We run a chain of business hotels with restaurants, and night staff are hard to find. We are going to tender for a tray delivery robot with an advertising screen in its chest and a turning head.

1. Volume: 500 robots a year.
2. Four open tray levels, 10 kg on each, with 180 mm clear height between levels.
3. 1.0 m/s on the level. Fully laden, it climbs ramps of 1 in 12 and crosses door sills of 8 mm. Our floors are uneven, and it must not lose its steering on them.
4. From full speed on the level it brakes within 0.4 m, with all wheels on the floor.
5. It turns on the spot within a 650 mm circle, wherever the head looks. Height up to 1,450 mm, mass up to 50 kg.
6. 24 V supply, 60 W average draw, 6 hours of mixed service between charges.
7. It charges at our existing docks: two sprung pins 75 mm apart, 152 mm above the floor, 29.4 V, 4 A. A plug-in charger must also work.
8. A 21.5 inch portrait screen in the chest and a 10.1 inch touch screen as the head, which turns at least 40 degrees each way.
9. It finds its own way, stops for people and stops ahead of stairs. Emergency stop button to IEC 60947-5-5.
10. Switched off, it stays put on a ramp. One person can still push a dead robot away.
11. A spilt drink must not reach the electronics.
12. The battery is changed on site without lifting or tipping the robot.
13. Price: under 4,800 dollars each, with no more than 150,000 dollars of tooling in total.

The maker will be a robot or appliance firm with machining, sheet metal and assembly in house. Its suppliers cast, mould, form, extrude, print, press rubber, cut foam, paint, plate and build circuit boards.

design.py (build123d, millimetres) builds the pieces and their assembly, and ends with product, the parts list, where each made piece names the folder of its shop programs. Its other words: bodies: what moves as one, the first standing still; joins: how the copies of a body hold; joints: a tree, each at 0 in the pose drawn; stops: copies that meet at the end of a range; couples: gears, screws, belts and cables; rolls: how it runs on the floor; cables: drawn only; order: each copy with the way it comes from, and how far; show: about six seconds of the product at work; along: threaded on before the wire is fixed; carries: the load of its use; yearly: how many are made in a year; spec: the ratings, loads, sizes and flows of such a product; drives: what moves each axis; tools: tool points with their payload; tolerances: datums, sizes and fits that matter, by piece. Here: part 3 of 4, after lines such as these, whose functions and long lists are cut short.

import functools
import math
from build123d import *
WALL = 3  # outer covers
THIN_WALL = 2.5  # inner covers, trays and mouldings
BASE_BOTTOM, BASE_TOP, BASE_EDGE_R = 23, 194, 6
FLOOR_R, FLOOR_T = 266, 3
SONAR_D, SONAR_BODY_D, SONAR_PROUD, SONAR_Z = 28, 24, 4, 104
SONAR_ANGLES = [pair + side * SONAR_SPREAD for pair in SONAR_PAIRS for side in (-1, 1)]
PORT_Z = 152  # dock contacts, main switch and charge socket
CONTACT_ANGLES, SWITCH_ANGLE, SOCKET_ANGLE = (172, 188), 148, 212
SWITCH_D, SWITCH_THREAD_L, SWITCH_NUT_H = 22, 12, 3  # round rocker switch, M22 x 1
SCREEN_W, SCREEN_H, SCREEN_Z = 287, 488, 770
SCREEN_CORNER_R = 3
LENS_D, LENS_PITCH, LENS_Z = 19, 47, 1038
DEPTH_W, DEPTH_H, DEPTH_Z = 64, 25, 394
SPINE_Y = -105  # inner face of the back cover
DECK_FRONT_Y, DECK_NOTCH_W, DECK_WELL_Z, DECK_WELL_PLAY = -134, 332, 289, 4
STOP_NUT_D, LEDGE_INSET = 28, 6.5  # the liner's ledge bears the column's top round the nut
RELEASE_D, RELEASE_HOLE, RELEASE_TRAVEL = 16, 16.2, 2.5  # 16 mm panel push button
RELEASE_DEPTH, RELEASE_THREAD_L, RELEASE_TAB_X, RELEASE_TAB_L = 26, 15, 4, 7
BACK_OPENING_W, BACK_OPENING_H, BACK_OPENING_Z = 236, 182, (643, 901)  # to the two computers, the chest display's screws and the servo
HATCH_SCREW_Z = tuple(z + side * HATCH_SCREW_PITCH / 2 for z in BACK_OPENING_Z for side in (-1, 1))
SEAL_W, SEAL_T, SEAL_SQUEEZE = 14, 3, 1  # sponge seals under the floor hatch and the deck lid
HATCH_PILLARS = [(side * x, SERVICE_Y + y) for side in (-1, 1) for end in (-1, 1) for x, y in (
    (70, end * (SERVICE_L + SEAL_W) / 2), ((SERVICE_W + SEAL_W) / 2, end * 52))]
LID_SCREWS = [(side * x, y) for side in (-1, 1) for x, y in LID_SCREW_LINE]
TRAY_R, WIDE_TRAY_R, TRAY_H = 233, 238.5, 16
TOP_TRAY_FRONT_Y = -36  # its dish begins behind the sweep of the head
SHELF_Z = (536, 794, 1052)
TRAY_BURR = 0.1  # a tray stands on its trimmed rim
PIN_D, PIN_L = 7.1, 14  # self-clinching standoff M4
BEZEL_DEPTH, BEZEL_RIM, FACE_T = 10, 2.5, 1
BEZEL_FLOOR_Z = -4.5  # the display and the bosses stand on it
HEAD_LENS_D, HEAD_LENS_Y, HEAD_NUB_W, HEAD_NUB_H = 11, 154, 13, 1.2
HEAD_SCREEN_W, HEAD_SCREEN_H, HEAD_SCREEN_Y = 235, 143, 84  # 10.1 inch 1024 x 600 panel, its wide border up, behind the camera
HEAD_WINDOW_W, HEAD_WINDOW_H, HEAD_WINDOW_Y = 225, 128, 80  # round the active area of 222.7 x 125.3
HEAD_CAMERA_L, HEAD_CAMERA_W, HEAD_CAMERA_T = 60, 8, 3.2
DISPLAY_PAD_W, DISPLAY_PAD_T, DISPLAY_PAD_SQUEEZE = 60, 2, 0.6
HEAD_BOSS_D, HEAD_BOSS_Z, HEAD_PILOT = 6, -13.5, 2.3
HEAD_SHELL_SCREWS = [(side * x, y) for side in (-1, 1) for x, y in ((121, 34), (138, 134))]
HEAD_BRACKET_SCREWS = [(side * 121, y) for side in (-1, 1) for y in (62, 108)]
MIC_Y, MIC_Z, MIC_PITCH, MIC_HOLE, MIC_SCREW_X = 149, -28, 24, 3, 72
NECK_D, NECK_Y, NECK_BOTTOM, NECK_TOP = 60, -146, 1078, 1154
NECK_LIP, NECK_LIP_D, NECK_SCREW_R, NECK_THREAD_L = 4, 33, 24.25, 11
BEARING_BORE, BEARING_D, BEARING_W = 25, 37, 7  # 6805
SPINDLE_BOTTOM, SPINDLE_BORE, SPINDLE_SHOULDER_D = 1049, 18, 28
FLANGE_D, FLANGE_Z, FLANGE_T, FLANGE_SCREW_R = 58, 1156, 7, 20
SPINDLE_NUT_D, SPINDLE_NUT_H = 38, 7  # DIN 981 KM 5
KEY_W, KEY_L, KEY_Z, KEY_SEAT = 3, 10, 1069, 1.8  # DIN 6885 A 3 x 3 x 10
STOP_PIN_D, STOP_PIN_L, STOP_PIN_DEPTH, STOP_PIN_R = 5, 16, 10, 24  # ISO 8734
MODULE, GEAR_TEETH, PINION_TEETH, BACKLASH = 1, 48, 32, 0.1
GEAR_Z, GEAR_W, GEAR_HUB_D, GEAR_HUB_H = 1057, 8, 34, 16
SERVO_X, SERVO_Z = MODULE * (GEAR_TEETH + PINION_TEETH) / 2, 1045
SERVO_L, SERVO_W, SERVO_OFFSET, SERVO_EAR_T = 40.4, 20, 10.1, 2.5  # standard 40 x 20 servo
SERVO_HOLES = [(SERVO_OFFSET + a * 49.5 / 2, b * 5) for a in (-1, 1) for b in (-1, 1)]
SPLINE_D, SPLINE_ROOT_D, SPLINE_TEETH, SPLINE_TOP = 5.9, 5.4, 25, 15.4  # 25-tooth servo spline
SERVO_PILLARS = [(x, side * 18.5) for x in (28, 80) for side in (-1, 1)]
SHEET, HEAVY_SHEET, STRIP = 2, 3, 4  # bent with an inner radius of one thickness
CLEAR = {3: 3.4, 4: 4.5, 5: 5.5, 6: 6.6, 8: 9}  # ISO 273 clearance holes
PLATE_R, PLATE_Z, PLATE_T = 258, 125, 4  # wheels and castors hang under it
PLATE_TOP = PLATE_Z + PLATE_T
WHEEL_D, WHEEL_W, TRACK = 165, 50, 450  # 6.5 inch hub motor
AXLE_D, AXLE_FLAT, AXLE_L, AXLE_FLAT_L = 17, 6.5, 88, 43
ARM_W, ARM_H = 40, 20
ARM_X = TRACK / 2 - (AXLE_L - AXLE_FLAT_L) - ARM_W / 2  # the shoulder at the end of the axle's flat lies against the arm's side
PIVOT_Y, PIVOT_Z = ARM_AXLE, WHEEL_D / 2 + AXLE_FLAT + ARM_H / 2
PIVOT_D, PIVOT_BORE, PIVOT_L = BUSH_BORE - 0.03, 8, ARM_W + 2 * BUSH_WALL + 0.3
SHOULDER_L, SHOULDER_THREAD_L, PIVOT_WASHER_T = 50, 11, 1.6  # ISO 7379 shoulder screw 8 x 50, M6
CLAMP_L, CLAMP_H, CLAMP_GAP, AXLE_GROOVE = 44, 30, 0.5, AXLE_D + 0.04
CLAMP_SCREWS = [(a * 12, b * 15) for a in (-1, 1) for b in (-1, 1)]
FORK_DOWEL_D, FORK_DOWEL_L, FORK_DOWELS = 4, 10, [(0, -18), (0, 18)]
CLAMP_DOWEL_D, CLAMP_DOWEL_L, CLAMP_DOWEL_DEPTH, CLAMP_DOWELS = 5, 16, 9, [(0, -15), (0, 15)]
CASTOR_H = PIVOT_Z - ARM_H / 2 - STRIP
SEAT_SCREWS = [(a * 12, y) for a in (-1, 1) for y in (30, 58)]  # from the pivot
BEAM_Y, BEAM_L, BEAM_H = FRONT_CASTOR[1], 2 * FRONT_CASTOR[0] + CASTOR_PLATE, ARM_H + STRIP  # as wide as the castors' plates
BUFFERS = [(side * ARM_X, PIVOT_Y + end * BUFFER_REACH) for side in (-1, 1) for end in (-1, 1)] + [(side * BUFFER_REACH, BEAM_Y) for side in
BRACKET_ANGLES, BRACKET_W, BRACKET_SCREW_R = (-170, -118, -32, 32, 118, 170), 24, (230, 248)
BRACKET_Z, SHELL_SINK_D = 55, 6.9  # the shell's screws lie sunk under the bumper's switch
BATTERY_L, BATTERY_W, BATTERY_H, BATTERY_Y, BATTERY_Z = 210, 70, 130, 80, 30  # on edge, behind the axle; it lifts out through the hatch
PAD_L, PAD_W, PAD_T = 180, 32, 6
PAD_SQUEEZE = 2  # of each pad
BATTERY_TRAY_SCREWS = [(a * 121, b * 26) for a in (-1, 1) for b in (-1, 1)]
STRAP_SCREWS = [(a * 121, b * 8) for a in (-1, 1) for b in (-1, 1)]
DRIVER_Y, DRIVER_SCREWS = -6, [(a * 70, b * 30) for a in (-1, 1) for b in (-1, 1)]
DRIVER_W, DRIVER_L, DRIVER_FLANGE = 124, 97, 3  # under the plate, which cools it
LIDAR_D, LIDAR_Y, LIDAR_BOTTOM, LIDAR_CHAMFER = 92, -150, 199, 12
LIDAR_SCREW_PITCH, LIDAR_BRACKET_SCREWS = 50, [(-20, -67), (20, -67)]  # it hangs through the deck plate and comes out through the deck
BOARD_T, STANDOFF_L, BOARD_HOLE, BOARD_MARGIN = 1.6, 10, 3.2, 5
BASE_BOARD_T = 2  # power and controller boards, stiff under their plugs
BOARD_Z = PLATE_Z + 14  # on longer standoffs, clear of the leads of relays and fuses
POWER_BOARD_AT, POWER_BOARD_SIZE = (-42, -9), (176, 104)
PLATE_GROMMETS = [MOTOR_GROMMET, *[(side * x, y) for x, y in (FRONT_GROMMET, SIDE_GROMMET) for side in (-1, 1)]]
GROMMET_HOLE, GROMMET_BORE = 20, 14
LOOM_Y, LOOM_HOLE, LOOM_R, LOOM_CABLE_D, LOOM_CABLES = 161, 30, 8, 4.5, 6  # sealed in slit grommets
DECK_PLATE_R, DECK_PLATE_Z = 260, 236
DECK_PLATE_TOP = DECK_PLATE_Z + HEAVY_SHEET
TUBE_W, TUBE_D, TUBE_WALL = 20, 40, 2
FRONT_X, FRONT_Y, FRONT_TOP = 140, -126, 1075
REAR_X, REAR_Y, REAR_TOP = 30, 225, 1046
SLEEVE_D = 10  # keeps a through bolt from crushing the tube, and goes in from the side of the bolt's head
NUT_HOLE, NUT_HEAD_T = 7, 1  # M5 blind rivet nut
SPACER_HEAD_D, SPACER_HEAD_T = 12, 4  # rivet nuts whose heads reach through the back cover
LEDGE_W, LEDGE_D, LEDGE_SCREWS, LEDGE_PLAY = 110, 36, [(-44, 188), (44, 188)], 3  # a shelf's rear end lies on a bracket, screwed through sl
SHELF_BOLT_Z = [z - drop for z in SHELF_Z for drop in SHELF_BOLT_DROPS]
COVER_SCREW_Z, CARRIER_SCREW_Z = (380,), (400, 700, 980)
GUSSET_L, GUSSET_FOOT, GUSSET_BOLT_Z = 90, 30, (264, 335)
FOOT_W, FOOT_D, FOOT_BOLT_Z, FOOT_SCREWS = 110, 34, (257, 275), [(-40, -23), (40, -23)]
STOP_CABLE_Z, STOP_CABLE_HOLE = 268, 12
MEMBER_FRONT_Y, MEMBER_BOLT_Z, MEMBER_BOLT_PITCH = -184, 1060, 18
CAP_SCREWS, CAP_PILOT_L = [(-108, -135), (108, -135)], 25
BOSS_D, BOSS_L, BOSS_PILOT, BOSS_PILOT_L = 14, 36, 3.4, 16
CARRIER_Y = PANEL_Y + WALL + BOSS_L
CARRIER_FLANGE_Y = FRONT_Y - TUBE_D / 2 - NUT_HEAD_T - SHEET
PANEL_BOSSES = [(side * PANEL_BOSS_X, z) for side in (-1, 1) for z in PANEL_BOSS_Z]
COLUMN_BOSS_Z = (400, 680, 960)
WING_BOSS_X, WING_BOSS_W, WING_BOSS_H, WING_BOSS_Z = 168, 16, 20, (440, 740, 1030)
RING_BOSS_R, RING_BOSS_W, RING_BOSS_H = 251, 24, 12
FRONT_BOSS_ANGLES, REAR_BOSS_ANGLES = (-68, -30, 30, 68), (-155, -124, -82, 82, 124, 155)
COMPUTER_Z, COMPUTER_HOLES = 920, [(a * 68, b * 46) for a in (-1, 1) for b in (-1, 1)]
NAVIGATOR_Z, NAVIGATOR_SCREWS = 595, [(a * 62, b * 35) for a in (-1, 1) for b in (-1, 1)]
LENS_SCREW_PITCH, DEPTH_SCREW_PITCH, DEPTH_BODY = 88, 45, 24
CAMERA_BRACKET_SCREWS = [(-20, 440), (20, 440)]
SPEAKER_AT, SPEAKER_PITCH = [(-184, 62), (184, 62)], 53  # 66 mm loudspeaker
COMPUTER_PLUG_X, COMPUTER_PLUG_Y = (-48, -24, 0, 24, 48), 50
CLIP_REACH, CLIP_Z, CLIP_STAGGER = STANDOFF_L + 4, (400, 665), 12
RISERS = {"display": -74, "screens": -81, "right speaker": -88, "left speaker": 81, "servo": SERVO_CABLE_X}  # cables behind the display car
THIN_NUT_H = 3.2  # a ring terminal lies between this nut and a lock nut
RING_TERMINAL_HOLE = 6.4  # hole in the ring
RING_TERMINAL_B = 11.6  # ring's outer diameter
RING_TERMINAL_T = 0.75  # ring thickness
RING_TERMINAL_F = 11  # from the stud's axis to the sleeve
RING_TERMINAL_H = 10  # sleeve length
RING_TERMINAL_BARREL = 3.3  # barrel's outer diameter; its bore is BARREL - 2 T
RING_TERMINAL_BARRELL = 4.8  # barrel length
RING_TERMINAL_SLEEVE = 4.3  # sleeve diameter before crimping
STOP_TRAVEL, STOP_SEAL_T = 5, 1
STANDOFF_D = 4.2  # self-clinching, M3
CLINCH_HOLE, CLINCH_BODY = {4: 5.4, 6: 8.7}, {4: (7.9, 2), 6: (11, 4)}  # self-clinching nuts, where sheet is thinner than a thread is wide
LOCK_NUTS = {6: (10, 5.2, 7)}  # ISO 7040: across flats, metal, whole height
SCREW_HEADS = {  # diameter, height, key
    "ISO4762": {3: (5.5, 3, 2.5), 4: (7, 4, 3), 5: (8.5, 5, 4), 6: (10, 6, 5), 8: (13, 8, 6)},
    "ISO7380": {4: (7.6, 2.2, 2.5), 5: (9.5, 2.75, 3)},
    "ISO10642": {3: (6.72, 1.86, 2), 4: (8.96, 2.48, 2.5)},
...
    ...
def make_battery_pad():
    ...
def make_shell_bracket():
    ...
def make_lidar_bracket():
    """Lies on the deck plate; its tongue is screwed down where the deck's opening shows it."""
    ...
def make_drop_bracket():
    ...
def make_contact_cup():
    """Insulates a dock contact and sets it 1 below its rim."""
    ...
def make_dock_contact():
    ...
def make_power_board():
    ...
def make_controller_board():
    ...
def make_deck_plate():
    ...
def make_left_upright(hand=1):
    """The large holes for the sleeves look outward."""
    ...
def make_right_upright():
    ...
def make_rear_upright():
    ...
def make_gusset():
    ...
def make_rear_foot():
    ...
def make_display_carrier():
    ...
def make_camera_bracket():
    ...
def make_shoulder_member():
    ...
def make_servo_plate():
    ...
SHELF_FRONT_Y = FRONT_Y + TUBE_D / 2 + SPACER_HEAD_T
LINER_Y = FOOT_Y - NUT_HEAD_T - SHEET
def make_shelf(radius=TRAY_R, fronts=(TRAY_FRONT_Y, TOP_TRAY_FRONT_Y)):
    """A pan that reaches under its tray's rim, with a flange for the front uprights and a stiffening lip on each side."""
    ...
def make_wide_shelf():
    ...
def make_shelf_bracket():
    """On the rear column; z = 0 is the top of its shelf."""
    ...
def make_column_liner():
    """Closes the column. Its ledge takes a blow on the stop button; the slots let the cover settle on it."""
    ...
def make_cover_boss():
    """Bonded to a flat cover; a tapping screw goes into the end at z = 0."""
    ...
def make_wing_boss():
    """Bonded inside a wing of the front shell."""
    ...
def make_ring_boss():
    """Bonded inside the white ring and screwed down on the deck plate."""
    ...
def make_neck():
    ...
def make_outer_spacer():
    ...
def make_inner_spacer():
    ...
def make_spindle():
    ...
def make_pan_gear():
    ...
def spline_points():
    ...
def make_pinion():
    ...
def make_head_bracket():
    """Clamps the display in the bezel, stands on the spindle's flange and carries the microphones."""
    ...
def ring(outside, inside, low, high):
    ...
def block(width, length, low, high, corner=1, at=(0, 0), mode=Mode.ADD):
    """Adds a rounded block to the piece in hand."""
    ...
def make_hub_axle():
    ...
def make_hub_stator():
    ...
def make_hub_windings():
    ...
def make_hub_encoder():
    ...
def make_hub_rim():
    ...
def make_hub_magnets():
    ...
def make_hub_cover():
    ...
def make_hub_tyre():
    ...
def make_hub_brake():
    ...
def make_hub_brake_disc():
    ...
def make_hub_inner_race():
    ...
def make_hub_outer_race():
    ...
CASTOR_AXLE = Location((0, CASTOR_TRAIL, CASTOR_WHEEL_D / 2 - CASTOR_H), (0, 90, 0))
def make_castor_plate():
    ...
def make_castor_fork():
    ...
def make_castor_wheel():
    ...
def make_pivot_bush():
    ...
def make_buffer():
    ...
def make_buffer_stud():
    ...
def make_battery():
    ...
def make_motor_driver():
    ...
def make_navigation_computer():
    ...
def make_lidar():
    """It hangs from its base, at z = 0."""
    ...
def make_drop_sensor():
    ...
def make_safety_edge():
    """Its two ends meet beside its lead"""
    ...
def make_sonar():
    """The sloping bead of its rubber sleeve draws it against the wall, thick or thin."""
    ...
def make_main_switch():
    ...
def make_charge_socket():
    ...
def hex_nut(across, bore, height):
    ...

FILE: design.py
def make_ring_terminal_terminal():
    with BuildPart() as terminal:
        with BuildSketch():
            Circle(RING_TERMINAL_B / 2)
            with Locations((RING_TERMINAL_F / 2 - 0.1, 0)):
                Rectangle(RING_TERMINAL_F - 0.2, 0.85 * RING_TERMINAL_BARREL)  # the neck, which runs into the barrel
            Circle(RING_TERMINAL_HOLE / 2, mode=Mode.SUBTRACT)
        extrude(amount=RING_TERMINAL_T)
        with BuildSketch(Plane.YZ.offset(RING_TERMINAL_F - 0.8)):
            with Locations((0, RING_TERMINAL_BARREL / 2)):
                Circle(RING_TERMINAL_BARREL / 2)
                Circle(RING_TERMINAL_BARREL / 2 - RING_TERMINAL_T, mode=Mode.SUBTRACT)
        extrude(amount=RING_TERMINAL_BARRELL)
    return terminal.part


def make_ring_terminal_sleeve():
    with BuildPart() as sleeve:
        with BuildSketch(Plane.YZ.offset(RING_TERMINAL_F)):
            with Locations((0, RING_TERMINAL_BARREL / 2)):
                Circle(RING_TERMINAL_SLEEVE / 2)
                Circle(RING_TERMINAL_BARREL / 2 + 0.03, mode=Mode.SUBTRACT)
        extrude(amount=RING_TERMINAL_H)
        fillet(sleeve.edges().filter_by(GeomType.CIRCLE).group_by(Axis.X)[-1].sort_by(SortBy.RADIUS)[-1], 0.2)
    return sleeve.part


def make_spindle_nut():
    with BuildPart() as nut:
        add(turned([(BEARING_BORE / 2, 0), (SPINDLE_NUT_D / 2, 0), (SPINDLE_NUT_D / 2, SPINDLE_NUT_H - 1.7), (16, SPINDLE_NUT_H), (BEARING_BORE / 2, SPINDLE_NUT_H)]))
        with PolarLocations(SPINDLE_NUT_D / 2, 4, 45):
            Box(4, 5, 3 * SPINDLE_NUT_H, mode=Mode.SUBTRACT)
    return nut.part


def make_grommet(hole, inside, panel):
    r, bore = hole / 2, inside / 2
    return turned([(bore, -2), (r - 0.5, -2), (r + 1.2, 0), (r, 0), (r, panel), (r + 3, panel), (r + 3, panel + 2, 1), (bore, panel + 2)])


def make_loom_grommet():
    with BuildPart() as grommet:
        add(make_grommet(LOOM_HOLE, 0, HEAVY_SHEET))
        drill(Plane.XY, LOOM_HOLES, LOOM_CABLE_D)
    return grommet.part


def make_cable_bush():
    r = SPINDLE_BORE / 2
    ribs = [corner for z in (-6, -2.5) for corner in ((r, z - 1), (r + 0.4, z), (r, z + 0.4))]
    return turned([(r - 1.5, -8), (r - 0.5, -8), *ribs, (r, 0), (r + 2, 0), (r + 2, 2), (r - 1.5, 2, 1.2)])


def make_cable_clip():
    with BuildPart() as clip:
        with BuildSketch(Plane.XZ):
            Rectangle(14, 1.5, align=(Align.CENTER, Align.MIN))
            Rectangle(2, CLIP_REACH, align=(Align.CENTER, Align.MIN))
            with Locations((0, CLIP_REACH)):
                Circle(3.8)
                Circle(2.4, mode=Mode.SUBTRACT)
                Rectangle(2, 5, align=(Align.CENTER, Align.MIN), mode=Mode.SUBTRACT)
        extrude(amount=5, both=True)
    return clip.part


def make_speaker():
    with BuildPart() as speaker:
        block(66, 66, 0, 1.5, 7)
        add(turned([(0, 1), (30, 1), (24, 19), (21.5, 19), (21.5, 22), (22.5, 22), (22.5, 30), (21.5, 30), (21.5, 33), (0, 33)]))
        add(turned([(0, 0), (28, 0), (9, 14), (0, 11)]), mode=Mode.SUBTRACT)  # cone
        drill(Plane.XY, SPEAKER_HOLES, 3.6)
    return speaker.part


def make_chest_display():
    """21.5 inch open-frame monitor; z points forward from its VESA face."""
    with BuildPart() as display:
        block(190, 260, 0, 20, 6)
        block(300, 504, 20, BOSS_L, 3)
        block(SCREEN_W, SCREEN_H, BOSS_L, BOSS_L + WALL - 0.5, SCREEN_CORNER_R)
        drill(Plane.XY, shifted(VESA_HOLES, (0, -SCREEN_Z)), 4, 10)
    return display.part


def make_face_camera():
    with BuildPart() as camera:
        block(76, 22, 0, 22, 3)
        block(LENS_SCREW_PITCH + 10, 22, 0, SHEET, 3)
        with Locations((-LENS_PITCH / 2, 0, 22), (LENS_PITCH / 2, 0, 22)):
            add(turned([(0, 0), (LENS_D / 2, 0), (LENS_D / 2, 18, 0.8), (LENS_D / 2 - 1.5, 18), (LENS_D / 2 - 2, 17), (0, 17.6)]))
        drill(Plane.XY, shifted(LENS_SCREWS, (0, -LENS_Z)), CLEAR[4])
    return camera.part


def make_depth_camera():
    with BuildPart() as camera:
        block(80, 28, -DEPTH_BODY, -WALL - 1, 6)
        with BuildSketch(Plane.XY.offset(-WALL - 1)):
            SlotOverall(DEPTH_W, DEPTH_H)
        extrude(amount=WALL + 1)
        with Locations((-20, 0), (20, 0)):
            add(turned([(0, 0), (6.5, 0), (6.5, 1.6, 0.6), (5, 1.6), (4.5, 0.8), (0, 1.4)]))
        Cylinder(3, 0.8, align=UP)  # projector
        drill(Plane.XY.offset(-DEPTH_BODY), [(-DEPTH_SCREW_PITCH / 2, 0), (DEPTH_SCREW_PITCH / 2, 0)], 3, 8)
    return camera.part


def make_screen_computer():
    with BuildPart() as computer:
        block(146, 102, 0, BOARD_T, 3)
        drill(Plane.XY, COMPUTER_HOLES, BOARD_HOLE)
        block(44, 44, BOARD_T, 5)
        with Locations((0, 0, 5)):
            with GridLocations(6, 0, 7, 1):  # heat sink
                Box(2, 42, 10, align=UP)
        for x in COMPUTER_PLUG_X:  # sockets along both long edges
            for side in (-1, 1):
                block(16, 10, BOARD_T, 10, at=(x, side * (COMPUTER_PLUG_Y - 5)))
    return computer.part


def make_head_display():
    back = BEZEL_FLOOR_Z - 5
    with BuildPart() as display:
        block(HEAD_SCREEN_W, HEAD_SCREEN_H, back, BEZEL_FLOOR_Z, at=(0, HEAD_SCREEN_Y))
        block(HEAD_WINDOW_W - 1, HEAD_WINDOW_H - 1, BEZEL_FLOOR_Z, -FACE_T, at=(0, HEAD_WINDOW_Y))  # touch sensor with its clear adhesive
        block(190, 90, HEAD_BOSS_Z + DISPLAY_PAD_T - DISPLAY_PAD_SQUEEZE, back, 3, (0, HEAD_SCREEN_Y + 3))  # driver board under its shield
    return display.part


def make_display_pad():
    with BuildPart() as pad:
        block(DISPLAY_PAD_W, DISPLAY_PAD_W, 0, DISPLAY_PAD_T, 3)
    return pad.part


def make_head_camera():
    """Its board's front is z = 0."""
    with BuildPart() as camera:
        block(HEAD_CAMERA_L, HEAD_CAMERA_W, -HEAD_CAMERA_T, 0, at=(0, 1))
        Cylinder(HEAD_LENS_D / 2, FACE_T + 0.6, align=UP)
        with Locations((0, 0, FACE_T + 0.6)):
            Cone(2.5, 4, 1.2, align=DOWN, mode=Mode.SUBTRACT)
    return camera.part


def make_microphones():
    with BuildPart() as array:
        block(2 * MIC_SCREW_X + 10, 13, 0, BOARD_T)
        with Locations(*[(x, 0, BOARD_T) for x, _ in MIC_HOLES]):
            Cylinder(3, 4.5, align=UP)  # capsules in their foam gaskets
        drill(Plane.XY, [(-MIC_SCREW_X, 0), (MIC_SCREW_X, 0)], BOARD_HOLE)
    return array.part


def make_servo_case():
    with BuildPart() as case:
        block(SERVO_L, SERVO_W, -26.7, 10, at=(SERVO_OFFSET, 0))
        block(54.5, SERVO_W, 0, SERVO_EAR_T, 1.6, (SERVO_OFFSET, 0))
        drill(Plane.XY, SERVO_HOLES, 3.4)
        Cylinder(6.5, 11.6, align=UP)
        drill(Plane.XY.offset(4), [(0, 0)], SPLINE_D + 0.1, 10)
    return case.part


def make_servo_output():
    with BuildPart() as output:
        extrude(outline(spline_points(), Plane.XY.offset(4.1)), amount=SPLINE_TOP - 4.1, dir=(0, 0, 1))
        drill(Plane.XY.offset(SPLINE_TOP), [(0, 0)], 3, -7)
    return output.part


def make_stop_body():
    return turned([(0, -13), (11, -13), (11, 0), (14.7, 0), (14.7, 11, 1.2), (9.1, 11), (9.1, 1), (0, 1)])


def make_stop_head():
    return turned([(0, 1 + STOP_TRAVEL), (9, 1 + STOP_TRAVEL), (9, 20), (20, 20, 1.5), (20, 39, 9.5), (0, 39)])


def make_stop_contacts():
    with BuildPart() as contacts:
        block(29, 24, -19, -13, 2)
        for y in (-5, 5):
            block(38, 9.7, -44, -19, at=(0, y))
    return contacts.part


def make_release_switch():
    r = RELEASE_D / 2
    with BuildPart() as switch:
        add(turned([(0, -RELEASE_DEPTH), (r - 1, -RELEASE_DEPTH), (r - 1, -RELEASE_THREAD_L), (r, -RELEASE_THREAD_L), (r, 0), (r + 1, 0), (r + 1, 1.2), (r + 0.2, 2),
                    (6.1, 2), (6.1, -0.5 - RELEASE_TRAVEL), (0, -0.5 - RELEASE_TRAVEL)]))
        with Locations((-RELEASE_TAB_X, 0, -RELEASE_DEPTH), (RELEASE_TAB_X, 0, -RELEASE_DEPTH)):
            Box(0.5, 2.8, RELEASE_TAB_L, align=DOWN)
    return switch.part


def make_release_button():
    return turned([(0, -0.5), (6, -0.5), (6, 2.3, 0.3), (0, 2.3)])


def make_key():
    with BuildPart() as key:
        with BuildSketch():
            SlotOverall(KEY_L, KEY_W)
        extrude(amount=KEY_W)
    return key.part


# Fasteners: a screw bears on z = 0 and points to -z; nuts stand on z = 0.

@functools.cache
def make_screw(kind, d, length):
    head, high, key = SCREW_HEADS[kind][d]
    r, tip = d / 2, 0.8 * d if kind == "TAPPING" else 0.12 * d
    top = 0 if kind == "ISO10642" else high
    crown = {"ISO4762": [(r, 0), (head / 2, 0), (head / 2, 0.9 * high), (head / 2 - 0.1 * high, high)],
             "ISO10642": [(r, -high), (head / 2, 0)],
             "ISO7380": [(r, 0), (head / 2, 0), (head / 2, 0.15 * high), (0.42 * head, 0.6 * high), (0.26 * head, high)]
             }.get(kind, [(r, 0), (head / 2, 0), (head / 2, 0.5 * high), (0.3 * head, high)])
    with BuildPart() as screw:
        add(turned([(0, -length), (0.1 * d if kind == "TAPPING" else r - tip, -length), (r, tip - length), *crown, (0, top)]))
        with BuildSketch(Plane.XY.offset(top)):
            if key:
                RegularPolygon(key / 2, 6, major_radius=False)
            else:
                Rectangle(0.5 * head, 0.12 * head)
                Rectangle(0.12 * head, 0.5 * head)
        extrude(amount=-0.55 * high, mode=Mode.SUBTRACT)
    return screw.part


def make_lock_nut(d):
    across, metal, high = LOCK_NUTS[d]
    with BuildPart() as nut:
        add(hex_nut(across, d, metal))
        add(ring(0.94 * across, d, metal, high))
    return nut.part


def make_clinch_nut(d):
    (body, high), shank = CLINCH_BODY[d], CLINCH_HOLE[d] / 2
    return turned([(d / 2, -0.9), (shank, -0.9), (shank, 0), (body / 2, 0), (body / 2, high), (d / 2, high)])


def make_rivet_nut(head=10, high=NUT_HEAD_T):  # without the bulge that setting throws behind the tube's wall
    return turned([(2.8, high), (head / 2, high), (head / 2, 0), (3.45, 0), (3.45, -11.6), (3.05, -12), (2.5, -12), (2.5, -6.5), (2.8, -6.5)])


def make_pillar(d, across, length, stud):
    with BuildPart() as pillar:
        with BuildSketch():
            RegularPolygon(across / 2, 6, major_radius=False)
        extrude(amount=length)
        Cylinder(d / 2, stud, align=DOWN)
        drill(Plane.XY.offset(length), [(0, 0)], d, -2.5 * d)
    return pillar.part

def make_dowel(d, length):
    r = d / 2
    return turned([(0, 0), (r - 0.2, 0), (r, 0.8), (r, length, 0.4), (0, length)])


def make_shoulder_screw():
    r, tip = (PIVOT_BORE - 0.03) / 2, -SHOULDER_L - SHOULDER_THREAD_L
    with BuildPart() as screw:
        add(turned([(0, tip), (2.3, tip), (3, tip + 0.7), (3, -SHOULDER_L - 2), (2.3, -SHOULDER_L - 1.3), (2.3, -SHOULDER_L), (r, -SHOULDER_L), (r, 0), (6.5, 0), (6.5, 5), (6, 5.5), (0, 5.5)]))
        with BuildSketch(Plane.XY.offset(5.5)):
            RegularPolygon(2, 6, major_radius=False)
        extrude(amount=-3.3, mode=Mode.SUBTRACT)
    return screw.part


# Where everything goes. A place's z is the way that a screw's head, a nut or a unit looks.

SIDES = (-1, 1)
UPWARD, DOWNWARD, FORWARD, BACKWARD = (0, 0, 1), (0, 0, -1), (0, -1, 0), (0, 1, 0)


def at(z, points, look=UPWARD):
    """Places (x, y) on a level."""
    return [Location(Plane((x, y, z), (1, 0, 0), look)) for x, y in points]


def across(y, points, look):
    """Places (x, z) on an upright face."""
    return [Location(Plane((x, y, z), (1, 0, 0), look)) for x, z in points]


def sideways(x, points, way):
    """Places (y, z) at x on both sides, looking out (1) or in (-1)."""
    return [Location(Plane((side * x, y, z), (0, side, 0), (side * way, 0, 0))) for side in SIDES for y, z in points]


def on(frames, places):
    return [frame * place for frame in frames for place in places]


def pairs(x, heights):
    return [(side * x, z) for z in heights for side in SIDES]


HUBS = sideways(TRACK / 2, [(0, WHEEL_D / 2)], 1)
CASTORS = at(CASTOR_H, CASTOR_AT)
PIVOTS = at(PIVOT_Z, pairs(ARM_X, [PIVOT_Y]))
BEAM = Pos(0, BEAM_Y, PIVOT_Z)
FORKS = [*PIVOTS, BEAM * Rot(0, 0, 90)]
PIVOT_AXES = sideways(ARM_X, [(PIVOT_Y, PIVOT_Z)], 1) + across(BEAM_Y, [(0, PIVOT_Z)], FORWARD)
INNER_EARS = on(PIVOT_AXES, at(-PIVOT_L / 2 - STRIP, [(0, 0)], DOWNWARD))
AXLE_SEATS = at(WHEEL_D / 2, pairs(ARM_X, [0]))
NECK = Pos(0, NECK_Y)
SERVO = NECK * Pos(SERVO_X, 0, SERVO_Z)
CONTACTS = [on_base_wall(angle, PORT_Z) for angle in CONTACT_ANGLES]
SWITCH, SOCKET = on_base_wall(SWITCH_ANGLE, PORT_Z), on_base_wall(SOCKET_ANGLE, PORT_Z)
MICROPHONES = HEAD * across(MIC_Y, [(0, MIC_Z)], BACKWARD)[0]
STOP_SEAT, RELEASE_SEAT = [place * Pos(0, 0, STOP_SEAL_T - 0.15) for place in (STOP_BUTTON, RELEASE)]  # on their squeezed seals
NECK_BEARINGS = at(NECK_BOTTOM, [(0, NECK_Y)]) + at(NECK_TOP - NECK_LIP - BEARING_W, [(0, NECK_Y)])
DECK_LID_Z = DECK_WELL_Z + THIN_WALL + SEAL_T - SEAL_SQUEEZE
DECK_TRAY_Z = DECK_LID_Z + SHEET + TRAY_BURR
FLOOR_HATCH_Z = BASE_TOP + FLOOR_T + SEAL_T - SEAL_SQUEEZE
DRIVER = at(PLATE_Z, [(0, DRIVER_Y)], DOWNWARD)[0]
DROP_BRACKETS = at(DECK_PLATE_TOP, DROP_AT)
SHELF_PINS = [tray_pins(WIDE_TRAY_R), tray_pins(), tray_pins(front=TOP_TRAY_FRONT_Y)]
SERVO_PLATE_Z, SERVO_PILLAR_L = SERVO_Z - HEAVY_SHEET, NECK_BOTTOM - HEAVY_SHEET - SERVO_Z
STUDS = on(CONTACTS, at(-WALL - 0.45, [(0, 0)], DOWNWARD))
CARRIER_BACK, FLANGE_BACK = CARRIER_Y + SHEET, CARRIER_FLANGE_Y + SHEET
COMPUTER_POINTS = shifted(COMPUTER_HOLES, (0, COMPUTER_Z))
GUSSET_BOLTS = [(FRONT_Y, z) for z in GUSSET_BOLT_Z]
MEMBER_BOLTS = [(y, MEMBER_BOLT_Z) for y in MEMBER_BOLT_Y]
REAR_FACE = REAR_Y + TUBE_W / 2

PLACES = {
    **dict.fromkeys(("Hub axle", "Hub stator", "Hub windings", "Hub encoder", "Hub brake", "Brake disc", "Hub rim", "Hub magnets", "Hub cover", "Tyre"), HUBS),
    **dict.fromkeys(("Hub inner race", "Hub outer race"), on(HUBS, [Pos(0, 0, -25), Pos(0, 0, 13)])),
    "Axle clamp": AXLE_SEATS, "Swing arm": PIVOTS, "Pivot fork": on(FORKS, at(PLATE_Z - PIVOT_Z, [(0, 0)], DOWNWARD)),
    "Pivot bush": on(FORKS, sideways(ARM_W / 2, [(0, 0)], 1)), "Pivot sleeve": on(PIVOT_AXES, [Pos(0, 0, -PIVOT_L / 2)]),
    "Pivot bolt": on(PIVOT_AXES, [Pos(0, 0, PIVOT_L / 2 + STRIP)]), "Pivot washer": INNER_EARS, "Pivot nut": on(INNER_EARS, [Pos(0, 0, PIVOT_WASHER_T)]),
    "Fork nut": at(PLATE_TOP, FORK_BOLTS), "Fork dowel": at(PLATE_TOP, PLATE_DOWELS, DOWNWARD),
    "Clamp dowel": on(AXLE_SEATS, at(AXLE_FLAT + CLAMP_DOWEL_DEPTH, CLAMP_DOWELS, DOWNWARD)),
    "Buffer": at(PLATE_Z, BUFFERS), "Buffer stud": at(PLATE_Z, BUFFERS), "Buffer nut": at(PLATE_TOP, BUFFERS),
    "Castor seat": [Location((0, 0, CASTOR_H + STRIP / 2), (0, 90 - side * 90, 0)) for side in SIDES], "Castor nut": at(CASTOR_H + STRIP, SEAT_NUTS),
    "Castor plate": CASTORS, "Castor fork": CASTORS, "Castor wheel": on(CASTORS, [CASTOR_AXLE]),
    "Hatch pillar": at(PLATE_TOP, HATCH_PILLARS), "Grommet": at(PLATE_Z, PLATE_GROMMETS),
    "Loom grommet": at(BASE_TOP, [(0, LOOM_Y)]) + at(DECK_PLATE_Z, [(0, LOOM_Y)]),
    "Frame nut": at(DECK_PLATE_Z, FRAME_SCREWS, DOWNWARD), "Deck nut": at(DECK_PLATE_Z, LID_SCREWS + LIDAR_BRACKET_SCREWS, DOWNWARD),
    "Drop bracket": DROP_BRACKETS, "Drop sensor": on(DROP_BRACKETS, [DROP_SEAT]),
    "Camera nut": across(CARRIER_BACK, CAMERA_BRACKET_SCREWS + LENS_SCREWS, BACKWARD), "Navigator nut": across(CARRIER_Y, NAVIGATOR_POINTS, FORWARD),
    "Flange nut": at(FLANGE_Z + FLANGE_T + HEAVY_SHEET, shifted(FLANGE_SCREWS, (0, NECK_Y))),
    "Servo pillar": at(NECK_BOTTOM - HEAVY_SHEET, shifted(SERVO_PILLARS, (0, NECK_Y)), DOWNWARD),
    "Tray pin": [place for z, pins in zip(SHELF_Z, SHELF_PINS) for place in at(z - HEAVY_SHEET, pins)],
    "Battery pad": at(BATTERY_Z - PAD_T + PAD_SQUEEZE, [(0, BATTERY_Y)]) + at(BATTERY_Z + BATTERY_H - PAD_SQUEEZE, [(0, BATTERY_Y)]),
    "Shell bracket": [Rot(0, 0, angle) * Pos(0, 0, PLATE_TOP) for angle in BRACKET_ANGLES],
    "Slot post": at(PLATE_TOP, POSTS),
    "Plate standoff": at(PLATE_Z, BOARD_SCREWS), "Board standoff": across(CARRIER_Y, COMPUTER_POINTS, BACKWARD),
    "Sonar": [on_base_wall(angle, SONAR_Z) for angle in SONAR_ANGLES],
    "Contact cup": CONTACTS, "Dock contact": CONTACTS,
    "Contact washer": STUDS, "Thin nut": on(STUDS, [Pos(0, 0, 2)]), "Contact nut": on(STUDS, [Pos(0, 0, 2 + THIN_NUT_H + RING_TERMINAL_T)]),
    **dict.fromkeys(("Ring terminal", "Terminal sleeve"), on(STUDS, [Location((0, 0, 2 + THIN_NUT_H), (0, 0, -90))])),
    "Speaker": at(DECK_PLATE_TOP, SPEAKER_AT), "Deck pillar": at(DECK_PLATE_TOP, LID_SCREWS),
    "Rear upright": at(0, [(side * REAR_X, REAR_Y) for side in SIDES]),
    "Gusset": [Location((side * GUSSET_X, FRONT_Y, DECK_PLATE_TOP), (0, 0, 90 + side * 90)) for side in SIDES],
    "Front rivet nut": across(FRONT_Y - TUBE_D / 2, pairs(FRONT_X, CARRIER_SCREW_Z), FORWARD),
    "Rear rivet nut": across(FRONT_Y + TUBE_D / 2, pairs(FRONT_X, COVER_SCREW_Z + HATCH_SCREW_Z), BACKWARD),
    "Shelf rivet nut": across(FRONT_Y + TUBE_D / 2, pairs(FRONT_X, SHELF_BOLT_Z), BACKWARD), "Column rivet nut": across(FOOT_Y, pairs(REAR_X, SHELF_BOLT_Z), FORWARD),
    "Gusset nut": sideways(GUSSET_X - HEAVY_SHEET, GUSSET_BOLTS, -1), "Member nut": sideways(GUSSET_X - HEAVY_SHEET, MEMBER_BOLTS, -1),
    "Foot nut": across(FOOT_Y - HEAVY_SHEET, pairs(REAR_X, FOOT_BOLT_Z), FORWARD),
    "Cover boss": across(CARRIER_Y, PANEL_BOSSES, FORWARD) + across(LINER_Y + SHEET, [(0, z) for z in COLUMN_BOSS_Z], BACKWARD),
    "Wing boss": [Location((0, 0, z), (0, 90 - side * 90, 0)) for z in WING_BOSS_Z for side in SIDES],
    "Ring boss": [Rot(0, 0, angle) * Pos(0, 0, DECK_PLATE_TOP) for angle in FRONT_BOSS_ANGLES + REAR_BOSS_ANGLES],
    "Neck outer race": NECK_BEARINGS, "Neck inner race": NECK_BEARINGS,
    "Shelf": [Pos(0, 0, z) for z in SHELF_Z[1:]], "Shelf bracket": [Pos(0, 0, z) for z in SHELF_Z],
    "Ledge nut": [place for z in SHELF_Z for place in at(z - 2 * HEAVY_SHEET, LEDGE_SCREWS, DOWNWARD)],
    "Back hatch": across(SPINE_Y + THIN_WALL + WALL, [(0, z) for z in BACK_OPENING_Z], FORWARD),
    "Frame sleeve": sideways(GUSSET_X + TUBE_WALL, GUSSET_BOLTS, 1) + across(FOOT_Y + TUBE_WALL, pairs(REAR_X, FOOT_BOLT_Z), BACKWARD) + sideways(GUSSET_X + TUBE_WALL, MEMBER_BOLTS, 1),
    "Cable clip": across(CARRIER_BACK, [(x, z + k % 3 * CLIP_STAGGER) for z in CLIP_Z for k, x in enumerate(RISERS.values())], BACKWARD),
    "Cable bush": at(SPINDLE_BOTTOM, [(0, NECK_Y)], DOWNWARD) + at(FLANGE_Z + FLANGE_T + HEAVY_SHEET, [(0, NECK_Y)]),
    "Tray": [Pos(0, 0, DECK_TRAY_Z), Pos(0, 0, SHELF_Z[1] + TRAY_BURR)]}

# A machine screw that has no lock nut has a locking patch on its thread; the spindle's nut and the pillars' studs are set with locking compound.
SCREWS = {  # standard, thread, length, places
    "Clamp screw": ("ISO4762", 6, 40, on(AXLE_SEATS, at(AXLE_FLAT - CLAMP_GAP - CLAMP_H, CLAMP_SCREWS, DOWNWARD))),
    "Castor screw": ("ISO4762", 6, 12, at(CASTOR_H - 2, CASTOR_SCREWS, DOWNWARD)),
    "Seat screw": ("ISO4762", 6, 16, on(PIVOTS, at(-ARM_H / 2 - STRIP, SEAT_SCREWS, DOWNWARD))),
    "Fork bolt": ("ISO4762", 6, 16, at(PLATE_Z - STRIP, FORK_BOLTS, DOWNWARD)),
    "Battery tray screw": ("ISO4762", 4, 6, at(PLATE_Z - SHEET, shifted(BATTERY_TRAY_SCREWS, (0, BATTERY_Y)), DOWNWARD)),
    "Strap screw": ("ISO4762", 4, 6, at(PLATE_TOP + SHEET, shifted(STRAP_SCREWS, (0, BATTERY_Y)))),
    "Driver screw": ("ISO4762", 4, 8, on([DRIVER], at(DRIVER_FLANGE, DRIVER_SCREWS))),
    "Bracket screw": ("ISO4762", 4, 8, at(PLATE_Z, BRACKET_SCREWS, DOWNWARD)),
    "Lower post screw": ("ISO4762", 8, 16, at(PLATE_Z, POSTS, DOWNWARD)),
    "Upper post screw": ("ISO4762", 8, 16, at(DECK_PLATE_TOP, POSTS)),
    "Floor hatch screw": ("ISO7380", 4, 12, at(FLOOR_HATCH_Z + SHEET, HATCH_PILLARS)),
    "Lidar screw": ("ISO7045", 3, 8, at(DECK_PLATE_TOP + SHEET, shifted(LIDAR_HOLES, (0, LIDAR_Y)))),
    "Lidar bracket screw": ("ISO4762", 4, 8, at(DECK_PLATE_TOP + SHEET, LIDAR_BRACKET_SCREWS)),
    "Drop sensor screw": ("ISO7045", 3, 6, on(PLACES["Drop sensor"], at(-SHEET, DROP_HOLES, DOWNWARD))),
    "Drop bracket screw": ("ISO7045", 3, 5, at(DECK_PLATE_TOP + SHEET, DROP_BRACKET_SCREWS)),
    "Navigator screw": ("ISO4762", 4, 8, across(CARRIER_BACK + SHEET, NAVIGATOR_POINTS, BACKWARD)),
    "Board screw": ("ISO7045", 3, 6, at(BOARD_Z + BASE_BOARD_T, BOARD_SCREWS)),
    "Base shell screw": ("ISO10642", 3, 8, [on_base_wall(angle, BRACKET_Z, -0.09) for angle in BRACKET_ANGLES]),
    "Speaker screw": ("ISO7045", 3, 5, at(DECK_PLATE_TOP + 1.5, SPEAKER_SCREWS)),
    "Frame screw": ("ISO4762", 6, 10, at(DECK_PLATE_TOP + HEAVY_SHEET, FRAME_SCREWS)),
    "Gusset bolt": ("ISO4762", 6, 35, sideways(FRONT_X + TUBE_W / 2, GUSSET_BOLTS, 1)),
    "Foot bolt": ("ISO4762", 6, 35, across(REAR_FACE, pairs(REAR_X, FOOT_BOLT_Z), BACKWARD)),
    "Member bolt": ("ISO4762", 6, 35, sideways(FRONT_X + TUBE_W / 2, MEMBER_BOLTS, 1)),
    "Carrier screw": ("ISO7380", 5, 16, across(CARRIER_FLANGE_Y, pairs(FRONT_X, CARRIER_SCREW_Z), FORWARD)),
    "Display screw": ("ISO4762", 4, 10, across(CARRIER_BACK, VESA_HOLES, BACKWARD)),
    "Face camera screw": ("ISO4762", 4, 6, across(CARRIER_Y - SHEET, LENS_SCREWS, FORWARD)),
    "Depth camera screw": ("ISO7045", 3, 8, on([DEPTH_CAMERA], at(-DEPTH_BODY - SHEET, pairs(DEPTH_SCREW_PITCH / 2, [0]), DOWNWARD))),
    "Camera bracket screw": ("ISO4762", 4, 8, across(CARRIER_Y - SHEET, CAMERA_BRACKET_SCREWS, FORWARD)),
    "Computer screw": ("ISO7045", 3, 6, across(CARRIER_Y + STANDOFF_L + BOARD_T, COMPUTER_POINTS, BACKWARD)),
    "Neck screw": ("ISO4762", 4, 12, at(NECK_BOTTOM - HEAVY_SHEET, shifted(NECK_SCREWS, (0, NECK_Y)), DOWNWARD)),
    "Ring screw": ("ISO7045", 3, 16, at(DECK_PLATE_TOP + RING_BOSS_H, RING_BOSS_SCREWS)),
    "Wing screw": ("TAPPING", 4.2, 13, across(FLANGE_BACK, pairs(WING_BOSS_X, WING_BOSS_Z), BACKWARD)),
    "Panel screw": ("TAPPING", 4.2, 13, across(CARRIER_BACK, PANEL_BOSSES, BACKWARD)),
    "Deck screw": ("ISO4762", 4, 12, at(DECK_LID_Z + SHEET, LID_SCREWS)),
    "Cap screw": ("TAPPING", 4.2, 16, at(NECK_BOTTOM - HEAVY_SHEET, CAP_SCREWS, DOWNWARD)),
    "Microphone screw": ("ISO7045", 3, 6, on([MICROPHONES], at(BOARD_T, pairs(MIC_SCREW_X, [0])))),
    "Head bracket screw": ("TAPPING", 2.9, 9.5, on([HEAD], at(HEAD_BOSS_Z - HEAVY_SHEET, HEAD_BRACKET_SCREWS, DOWNWARD))),
    "Head shell screw": ("TAPPING", 2.9, 9.5, on([HEAD], at(HEAD_BOSS_Z - 2, HEAD_SHELL_SCREWS, DOWNWARD))),
    "Flange screw": ("ISO10642", 4, 12, at(FLANGE_Z, shifted(FLANGE_SCREWS, (0, NECK_Y)), DOWNWARD)),
    "Servo screw": ("ISO7045", 3, 6, on([SERVO], at(SERVO_EAR_T, SERVO_HOLES))),
    "Pinion screw": ("ISO7045", 3, 10, at(GEAR_Z + GEAR_W, [(SERVO_X, NECK_Y)])),
    "Servo plate screw": ("ISO4762", 3, 8, at(SERVO_PLATE_Z, shifted(SERVO_PILLARS, (0, NECK_Y)), DOWNWARD)),
    "Back cover screw": ("ISO7380", 5, 16, across(SPINE_Y + THIN_WALL, pairs(FRONT_X, COVER_SCREW_Z), BACKWARD)),
    "Back hatch screw": ("ISO7380", 5, 20, across(SPINE_Y + THIN_WALL + WALL, pairs(FRONT_X, HATCH_SCREW_Z), BACKWARD)),
    "Shelf screw": ("ISO7380", 5, 20, across(SHELF_FRONT_Y + HEAVY_SHEET, pairs(FRONT_X, SHELF_BOLT_Z), BACKWARD)),
    "Shelf bolt": ("ISO7380", 5, 20, across(LINER_Y - HEAVY_SHEET, pairs(REAR_X, SHELF_BOLT_Z), FORWARD)),
    "Ledge screw": ("ISO7380", 4, 10, [place for z in SHELF_Z for place in at(z, LEDGE_SCREWS)]),
    "Column screw": ("TAPPING", 4.2, 13, across(LINER_Y, [(0, z) for z in COLUMN_BOSS_Z], FORWARD))}
PLACES.update({name: places for name, (*_, places) in SCREWS.items()})


def placed(name, piece=None):
    """Every copy of a piece, or of the screw of that name."""
    piece = piece or make_screw(*SCREWS[name][:3])
    return [place * piece for place in PLACES[name]]


if __name__ == "__main__":
    assembly = Compound(children=[
        Pos(0, 0, PLATE_Z) * make_base_plate(),  # Base plate-1
        *placed("Hub axle", make_hub_axle()),  # Hub axle
        *placed("Hub stator", make_hub_stator()),  # Hub stator
        *placed("Hub windings", make_hub_windings()),  # Hub windings
        *placed("Hub encoder", make_hub_encoder()),  # Hub encoder
        *placed("Hub brake", make_hub_brake()),  # Hub brake
        *placed("Brake disc", make_hub_brake_disc()),  # Brake disc
        *placed("Hub inner race", make_hub_inner_race()),  # Hub inner race
        *placed("Hub outer race", make_hub_outer_race()),  # Hub outer race
        *placed("Hub rim", make_hub_rim()),  # Hub rim
        *placed("Hub magnets", make_hub_magnets()),  # Hub magnets
        *placed("Hub cover", make_hub_cover()),  # Hub cover
        *placed("Tyre", make_hub_tyre()),  # Tyre
        *placed("Axle clamp", make_axle_clamp()),  # Axle clamp
        *placed("Castor plate", make_castor_plate()),  # Castor plate
        *placed("Castor fork", make_castor_fork()),  # Castor fork
        *placed("Castor wheel", make_castor_wheel()),  # Castor wheel
        *placed("Castor nut", make_clinch_nut(6)),  # Castor nut
        *placed("Fork dowel", make_dowel(FORK_DOWEL_D, FORK_DOWEL_L)),  # Fork dowel
        *placed("Pivot fork", make_pivot_fork()),  # Pivot fork
        *placed("Fork nut", make_lock_nut(6)),  # Fork nut
        *placed("Swing arm", make_swing_arm()),  # Swing arm
        BEAM * make_castor_beam(),  # Castor beam-1
        *placed("Clamp dowel", make_dowel(CLAMP_DOWEL_D, CLAMP_DOWEL_L)),  # Clamp dowel
        *placed("Pivot bush", make_pivot_bush()),  # Pivot bush
        *placed("Pivot sleeve", make_pivot_sleeve()),  # Pivot sleeve
        *placed("Pivot bolt", make_shoulder_screw()),  # Pivot bolt
        *placed("Pivot washer", ring(12, 6.4, 0, PIVOT_WASHER_T)),  # Pivot washer
        *placed("Pivot nut", make_lock_nut(6)),  # Pivot nut
        *placed("Castor seat", make_castor_seat()),  # Castor seat
        *placed("Buffer", make_buffer()),  # Buffer
        *placed("Buffer stud", make_buffer_stud()),  # Buffer stud
        *placed("Buffer nut", make_lock_nut(6)),  # Buffer nut
        Pos(0, BATTERY_Y, PLATE_Z) * make_battery_tray(),  # Battery tray-1
        *placed("Battery pad", make_battery_pad()),  # Battery pad
        Pos(0, BATTERY_Y, BATTERY_Z) * make_battery(),  # Battery-1
        Pos(0, BATTERY_Y, PLATE_TOP) * make_battery_strap(),  # Battery strap-1
        DRIVER * make_motor_driver(),  # Motor driver-1
        *placed("Shell bracket", make_shell_bracket()),  # Shell bracket
        *placed("Slot post", make_slot_post()),  # Slot post
        *placed("Hatch pillar", make_pillar(4, 7, BASE_TOP - PLATE_TOP, 6)),  # Hatch pillar
        *placed("Grommet", make_grommet(GROMMET_HOLE, GROMMET_BORE, PLATE_T)),  # Grommet
        *placed("Loom grommet", make_loom_grommet()),  # Loom grommet
        *placed("Plate standoff", ring(STANDOFF_D, 3, 0, BOARD_Z - PLATE_Z)),  # Plate standoff
        *placed("Board standoff", ring(STANDOFF_D, 3, 0, STANDOFF_L)),  # Board standoff
        Pos(*POWER_BOARD_AT, BOARD_Z) * make_power_board(),  # Power board-1
        CONTROLLER * make_controller_board(),  # Controller board-1
        across(CARRIER_BACK, [(0, NAVIGATOR_Z)], BACKWARD)[0] * make_navigation_computer(),  # Navigation computer-1
        *placed("Navigator nut", make_clinch_nut(4)),  # Navigator nut

        Pos(0, 0, DECK_PLATE_TOP) * make_lidar_bracket(),  # Lidar bracket-1
        Pos(0, LIDAR_Y, DECK_PLATE_TOP) * make_lidar(),  # Lidar-1
        *placed("Drop bracket", make_drop_bracket()),  # Drop bracket
        *placed("Drop sensor", make_drop_sensor()),  # Drop sensor
        make_base_shell(),  # Base shell-1
        make_bumper(),  # Bumper-1
        make_safety_edge(),  # Safety edge-1
        *placed("Sonar", make_sonar()),  # Sonar
        *placed("Contact cup", make_contact_cup()),  # Contact cup
        *placed("Dock contact", make_dock_contact()),  # Dock contact
        *placed("Contact washer", ring(30, 6.4, 0, 2)),  # Contact washer
        *placed("Thin nut", hex_nut(10, 6, THIN_NUT_H)),  # Thin nut
        *placed("Ring terminal", make_ring_terminal_terminal()),  # Ring terminal
        *placed("Terminal sleeve", make_ring_terminal_sleeve()),  # Terminal sleeve
        *placed("Contact nut", make_lock_nut(6)),  # Contact nut
        SWITCH * make_main_switch(),  # Main switch-1
        SWITCH * Pos(0, 0, -WALL - 0.4 - SWITCH_NUT_H) * hex_nut(25, SWITCH_D, SWITCH_NUT_H),  # Switch nut-1
        SOCKET * make_charge_socket(),  # Charge socket-1
        SOCKET * Pos(0, 0, -WALL - 2.25) * hex_nut(18, 16, 2),  # Socket nut-1
        Pos(0, 0, BASE_TOP) * make_slot_floor(),  # Slot floor-1
        Pos(0, 0, FLOOR_HATCH_Z) * make_floor_hatch(),  # Floor hatch-1
        Pos(0, 0, FLOOR_HATCH_Z - SEAL_T) * make_hatch_seal(),  # Hatch seal-1
        Pos(0, 0, DECK_PLATE_Z) * make_deck_plate(),  # Deck plate-1
        *placed("Frame nut", make_clinch_nut(6)),  # Frame nut
        *placed("Deck nut", make_clinch_nut(4)),  # Deck nut
        across(FOOT_Y, [(0, STOP_CABLE_Z)], FORWARD)[0] * make_grommet(STOP_CABLE_HOLE, 8, HEAVY_SHEET),  # Foot grommet-1
        *placed("Speaker", make_speaker()),  # Speaker
        *placed("Deck pillar", make_pillar(4, 7, DECK_WELL_Z - DECK_PLATE_TOP, 6)),  # Deck pillar
        Pos(-FRONT_X, FRONT_Y) * make_right_upright(),  # Right upright-1
        Pos(FRONT_X, FRONT_Y) * make_left_upright(),  # Left upright-1
        *placed("Rear upright", make_rear_upright()),  # Rear upright
        *placed("Gusset", make_gusset()),  # Gusset
        Pos(0, FOOT_Y, DECK_PLATE_TOP) * make_rear_foot(),  # Rear foot-1
        *placed("Front rivet nut", make_rivet_nut()),  # Front rivet nut
        *placed("Rear rivet nut", make_rivet_nut()),  # Rear rivet nut
        *placed("Shelf rivet nut", make_rivet_nut(SPACER_HEAD_D, SPACER_HEAD_T)),  # Shelf rivet nut
        *placed("Column rivet nut", make_rivet_nut()),  # Column rivet nut
        *placed("Gusset nut", make_lock_nut(6)),  # Gusset nut
        *placed("Foot nut", make_lock_nut(6)),  # Foot nut
        *placed("Member nut", make_lock_nut(6)),  # Member nut
        make_display_carrier(),  # Display carrier-1
        across(CARRIER_Y, [(0, SCREEN_Z)], FORWARD)[0] * make_chest_display(),  # Chest display-1
        across(CARRIER_Y, [(0, LENS_Z)], FORWARD)[0] * make_face_camera(),  # Face camera-1
        make_camera_bracket(),  # Camera bracket-1
        *placed("Camera nut", make_clinch_nut(4)),  # Camera nut
        DEPTH_CAMERA * make_depth_camera(),  # Depth camera-1
        across(CARRIER_Y + STANDOFF_L, [(0, COMPUTER_Z)], BACKWARD)[0] * make_screen_computer(),  # Screen computer-1
        make_shoulder_member(),  # Shoulder member-1
        NECK * Pos(0, 0, NECK_BOTTOM) * make_neck(),  # Neck-1
        *placed("Neck outer race", ring(BEARING_D, 29.3, 0, BEARING_W)),  # Neck outer race
        *placed("Neck inner race", ring(28.8, BEARING_BORE, 0, BEARING_W)),  # Neck inner race
        NECK * Pos(0, 0, NECK_BOTTOM + BEARING_W) * make_outer_spacer(),  # Outer spacer-1
        NECK * Pos(0, 0, NECK_BOTTOM + BEARING_W) * make_inner_spacer(),  # Inner spacer-1
        NECK * Pos(0, STOP_PIN_R, NECK_TOP - STOP_PIN_DEPTH) * make_dowel(STOP_PIN_D, STOP_PIN_L),  # Stop pin-1
        NECK * make_spindle(),  # Spindle-1
        NECK * Location((0, BEARING_BORE / 2 - KEY_SEAT, KEY_Z), (-90, 0, 90)) * make_key(),  # Key-1
        NECK * Location((0, 0, GEAR_Z), (0, 0, 90)) * make_pan_gear(),  # Pan gear-1
        NECK * Pos(0, 0, GEAR_Z - SPINDLE_NUT_H) * make_spindle_nut(),  # Spindle nut-1
        *placed("Servo pillar", make_pillar(3, 5.5, SERVO_PILLAR_L, 6)),  # Servo pillar
        NECK * Pos(0, 0, SERVO_PLATE_Z) * make_servo_plate(),  # Servo plate-1
        SERVO * make_servo_case(),  # Servo case-1
        SERVO * Rot(0, 0, 180 / PINION_TEETH) * make_servo_output(),  # Servo output-1
        NECK * Location((SERVO_X, 0, GEAR_Z), (0, 0, 180 / PINION_TEETH)) * make_pinion(),  # Pinion-1
        HEAD * make_head_bezel(),  # Head bezel-1
        HEAD * make_head_shell(),  # Head shell-1
        HEAD * Pos(0, 0, -FACE_T) * make_face_cover(),  # Face cover-1
        HEAD * make_head_display(),  # Head display-1
        HEAD * Pos(0, HEAD_SCREEN_Y, HEAD_BOSS_Z) * make_display_pad(),  # Display pad-1
        HEAD * Pos(0, HEAD_LENS_Y, -FACE_T) * make_head_camera(),  # Head camera-1
        HEAD * make_head_bracket(),  # Head bracket-1
        *placed("Flange nut", make_clinch_nut(4)),  # Flange nut
        MICROPHONES * make_microphones(),  # Microphones-1
        make_front_shell(),  # Front shell-1
        make_front_panel(),  # Front panel-1
        make_rear_ring(),  # Rear ring-1
        make_deck(),  # Deck-1
        Pos(0, 0, DECK_LID_Z) * make_deck_lid(),  # Deck lid-1
        Pos(0, 0, DECK_LID_Z - SEAL_T) * make_lid_seal(),  # Lid seal-1
        make_shoulder_cap(),  # Shoulder cap-1
        make_back_cover(),  # Back cover-1
        *placed("Back hatch", make_back_hatch()),  # Back hatch
        make_column_liner(),  # Column liner-1
        make_column_cover(),  # Column cover-1
        *placed("Cover boss", make_cover_boss()),  # Cover boss
        *placed("Wing boss", make_wing_boss()),  # Wing boss
        *placed("Ring boss", make_ring_boss()),  # Ring boss
        STOP_SEAT * make_stop_body(),  # Stop button-1
        STOP_SEAT * make_stop_head(),  # Stop mushroom-1
        STOP_BUTTON * Pos(0, 0, -THIN_WALL - 6) * ring(STOP_NUT_D, 22, 0, 6),  # Stop nut-1
        STOP_SEAT * make_stop_contacts(),  # Stop contacts-1
        STOP_BUTTON * ring(30, 22, 0, STOP_SEAL_T),  # Stop seal-1
        RELEASE * ring(RELEASE_D + 3, RELEASE_D, 0, STOP_SEAL_T),  # Release seal-1
        RELEASE_SEAT * make_release_switch(),  # Release switch-1
        RELEASE_SEAT * make_release_button(),  # Release button-1
        RELEASE * Pos(0, 0, -THIN_WALL - 3) * hex_nut(18, RELEASE_D, 3),  # Release nut-1
        *placed("Shelf", make_shelf()),  # Shelf
        Pos(0, 0, SHELF_Z[0]) * make_wide_shelf(),  # Wide shelf-1
        *placed("Shelf bracket", make_shelf_bracket()),  # Shelf bracket
        *placed("Ledge nut", make_clinch_nut(4)),  # Ledge nut
        *placed("Tray pin", ring(PIN_D, 4, 0, PIN_L)),  # Tray pin
        *placed("Frame sleeve", ring(SLEEVE_D, 6.4, 0, TUBE_W - TUBE_WALL)),  # Frame sleeve
        *placed("Cable clip", make_cable_clip()),  # Cable clip
        *placed("Cable bush", make_cable_bush()),  # Cable bush
        *placed("Tray", make_tray()),  # Tray
        Pos(0, 0, SHELF_Z[0] + TRAY_BURR) * make_wide_tray(),  # Wide tray-1
        Pos(0, 0, SHELF_Z[2] + TRAY_BURR) * make_top_tray(),  # Top tray-1
        *placed("Clamp screw"),  # Clamp screw
        *placed("Castor screw"),  # Castor screw
        *placed("Seat screw"),  # Seat screw
        *placed("Fork bolt"),  # Fork bolt
        *placed("Battery tray screw"),  # Battery tray screw
        *placed("Strap screw"),  # Strap screw
        *placed("Driver screw"),  # Driver screw
        *placed("Bracket screw"),  # Bracket screw
        *placed("Lower post screw"),  # Lower post screw
        *placed("Upper post screw"),  # Upper post screw
        *placed("Floor hatch screw"),  # Floor hatch screw
        *placed("Lidar screw"),  # Lidar screw
        *placed("Lidar bracket screw"),  # Lidar bracket screw
        *placed("Drop sensor screw"),  # Drop sensor screw
        *placed("Drop bracket screw"),  # Drop bracket screw
        *placed("Navigator screw"),  # Navigator screw
        *placed("Board screw"),  # Board screw
        *placed("Base shell screw"),  # Base shell screw
        *placed("Speaker screw"),  # Speaker screw
        *placed("Frame screw"),  # Frame screw
        *placed("Gusset bolt"),  # Gusset bolt
        *placed("Foot bolt"),  # Foot bolt
        *placed("Member bolt"),  # Member bolt
        *placed("Carrier screw"),  # Carrier screw
        *placed("Display screw"),  # Display screw
        *placed("Face camera screw"),  # Face camera screw
        *placed("Depth camera screw"),  # Depth camera screw
        *placed("Camera bracket screw"),  # Camera bracket screw
        *placed("Computer screw"),  # Computer screw
        *placed("Neck screw"),  # Neck screw
        *placed("Ring screw"),  # Ring screw
        *placed("Wing screw"),  # Wing screw
        *placed("Panel screw"),  # Panel screw
        *placed("Deck screw"),  # Deck screw
        *placed("Cap screw"),  # Cap screw
        *placed("Microphone screw"),  # Microphone screw
        *placed("Head bracket screw"),  # Head bracket screw
        *placed("Head shell screw"),  # Head shell screw
        *placed("Flange screw"),  # Flange screw
        *placed("Servo screw"),  # Servo screw
        *placed("Pinion screw"),  # Pinion screw
        *placed("Servo plate screw"),  # Servo plate screw
        *placed("Back hatch screw"),  # Back hatch screw
        *placed("Back cover screw"),  # Back cover screw
        *placed("Shelf screw"),  # Shelf screw
        *placed("Shelf bolt"),  # Shelf bolt
        *placed("Ledge screw"),  # Ledge screw
        *placed("Column screw"),  # Column screw
    ])


# The product

PLATE_STEEL = "structural steel S355"  # for the narrow ribs between battery and wheels, and the overhung castors
STEEL, SHEET_STEEL, BAR_STEEL = "mild steel S235", "steel DC01", "free-cutting steel 11SMnPb30"
ALLOY, SHEET_ALLOY, TUBE_ALLOY = "aluminium 6061-T6", "aluminium 5052-H32", "aluminium 6063-T6"
WHITE, BLACK, GREY = "#e6e6ea paint", "#0d0d0f paint", "#3a3c42 plastic"
MADE = {  # material, finish: pieces
    ("ABS", WHITE): ("Base shell", "Front shell", "Rear ring", "Column cover", "Head shell"),
    ("ABS", BLACK): ("Front panel", "Deck", "Shoulder cap", "Head bezel"), ("ABS", "#161618 plastic"): ("Back cover", "Back hatch", "Slot floor"),
    ("ABS", GREY): ("Tray", "Wide tray", "Top tray", "Cover boss", "Wing boss", "Ring boss"), ("acrylic", "#4a4636 clear"): ("Face cover",),
    ("rubber EPDM", "#242426 plastic"): ("Bumper",), ("foam", "black plastic"): ("Battery pad", "Display pad", "Hatch seal", "Lid seal"),
    (PLATE_STEEL, "black paint"): ("Base plate",), (PLATE_STEEL, "zinc steel"): ("Castor seat",), (STEEL, "black paint"): ("Deck plate",),
    (STEEL, "zinc steel"): ("Pivot fork", "Shell bracket", "Gusset", "Rear foot", "Shoulder member"),
    (SHEET_STEEL, "zinc steel"): ("Battery tray", "Battery strap", "Lidar bracket", "Camera bracket", "Drop bracket"),
    (SHEET_ALLOY, "aluminium"): ("Display carrier", "Servo plate", "Head bracket"),
    (SHEET_ALLOY, "dark grey paint"): ("Shelf", "Wide shelf", "Shelf bracket"), (SHEET_ALLOY, "black paint"): ("Column liner", "Deck lid", "Floor hatch"),
    (TUBE_ALLOY, "aluminium"): ("Left upright", "Right upright", "Rear upright"),
    (ALLOY, "aluminium"): ("Swing arm", "Castor beam", "Axle clamp", "Spindle", "Outer spacer", "Inner spacer", "Pan gear"), (ALLOY, "#38393c paint"): ("Neck",),
    (BAR_STEEL, BLACK): ("Slot post",), ("steel C45", "steel"): ("Pivot sleeve",),
    ("brass C360", "brass"): ("Pinion",), ("acetal (POM)", "black plastic"): ("Contact cup",), ("brass C360", "nickel"): ("Dock contact",),
    ("FR4", "green plastic"): ("Power board", "Controller board")}


def unit(name, material, finish, grams, threads=()):
    return {"bought": name, "material": material, "finish": finish, "grams": grams, **({"threads": threads} if threads else {})}


def thread(d, start, end, points=((0, 0),), male=False, pitch=None):
    pitch = pitch or {3: 0.5, 4: 0.7, 5: 0.8, 6: 1}[d]
    return [{"male": male, "d": d, "pitch": pitch, "from": [x, y, start], "to": [x, y, end]} for x, y in points]


def pillar(d, across_flats, length, stud, grams):
    name = f"brass pillar M{d} x {length}, with a stud of {stud}, {across_flats} across flats"
    return unit(name, "brass", "nickel", grams, thread(d, 0, -stud, male=True) + thread(d, length, length - 2.5 * d))


def dowel(d, length, grams):
    return unit(f"hardened dowel pin {d} m6 x {length}, steel, ISO 8734", "hardened steel, 60 HRC", "ground steel", grams)


HUB = "brushless hub motor 6.5 inch, 24 V 160 W, 8 N m, with Hall sensors, encoder and a spring-applied brake of 6 N m"
CASTOR = "ball-bearing swivel castor 63 x 20, rubber, plate 60, height 85, 45 kg"
PAN_SERVO = "digital servo 40 x 20, metal gears, 180 degrees, 5 V, 2 N m stall"
STOP = "emergency stop switch for a 22 hole, latching mushroom 40, 2 NC, 24 V 3 A"
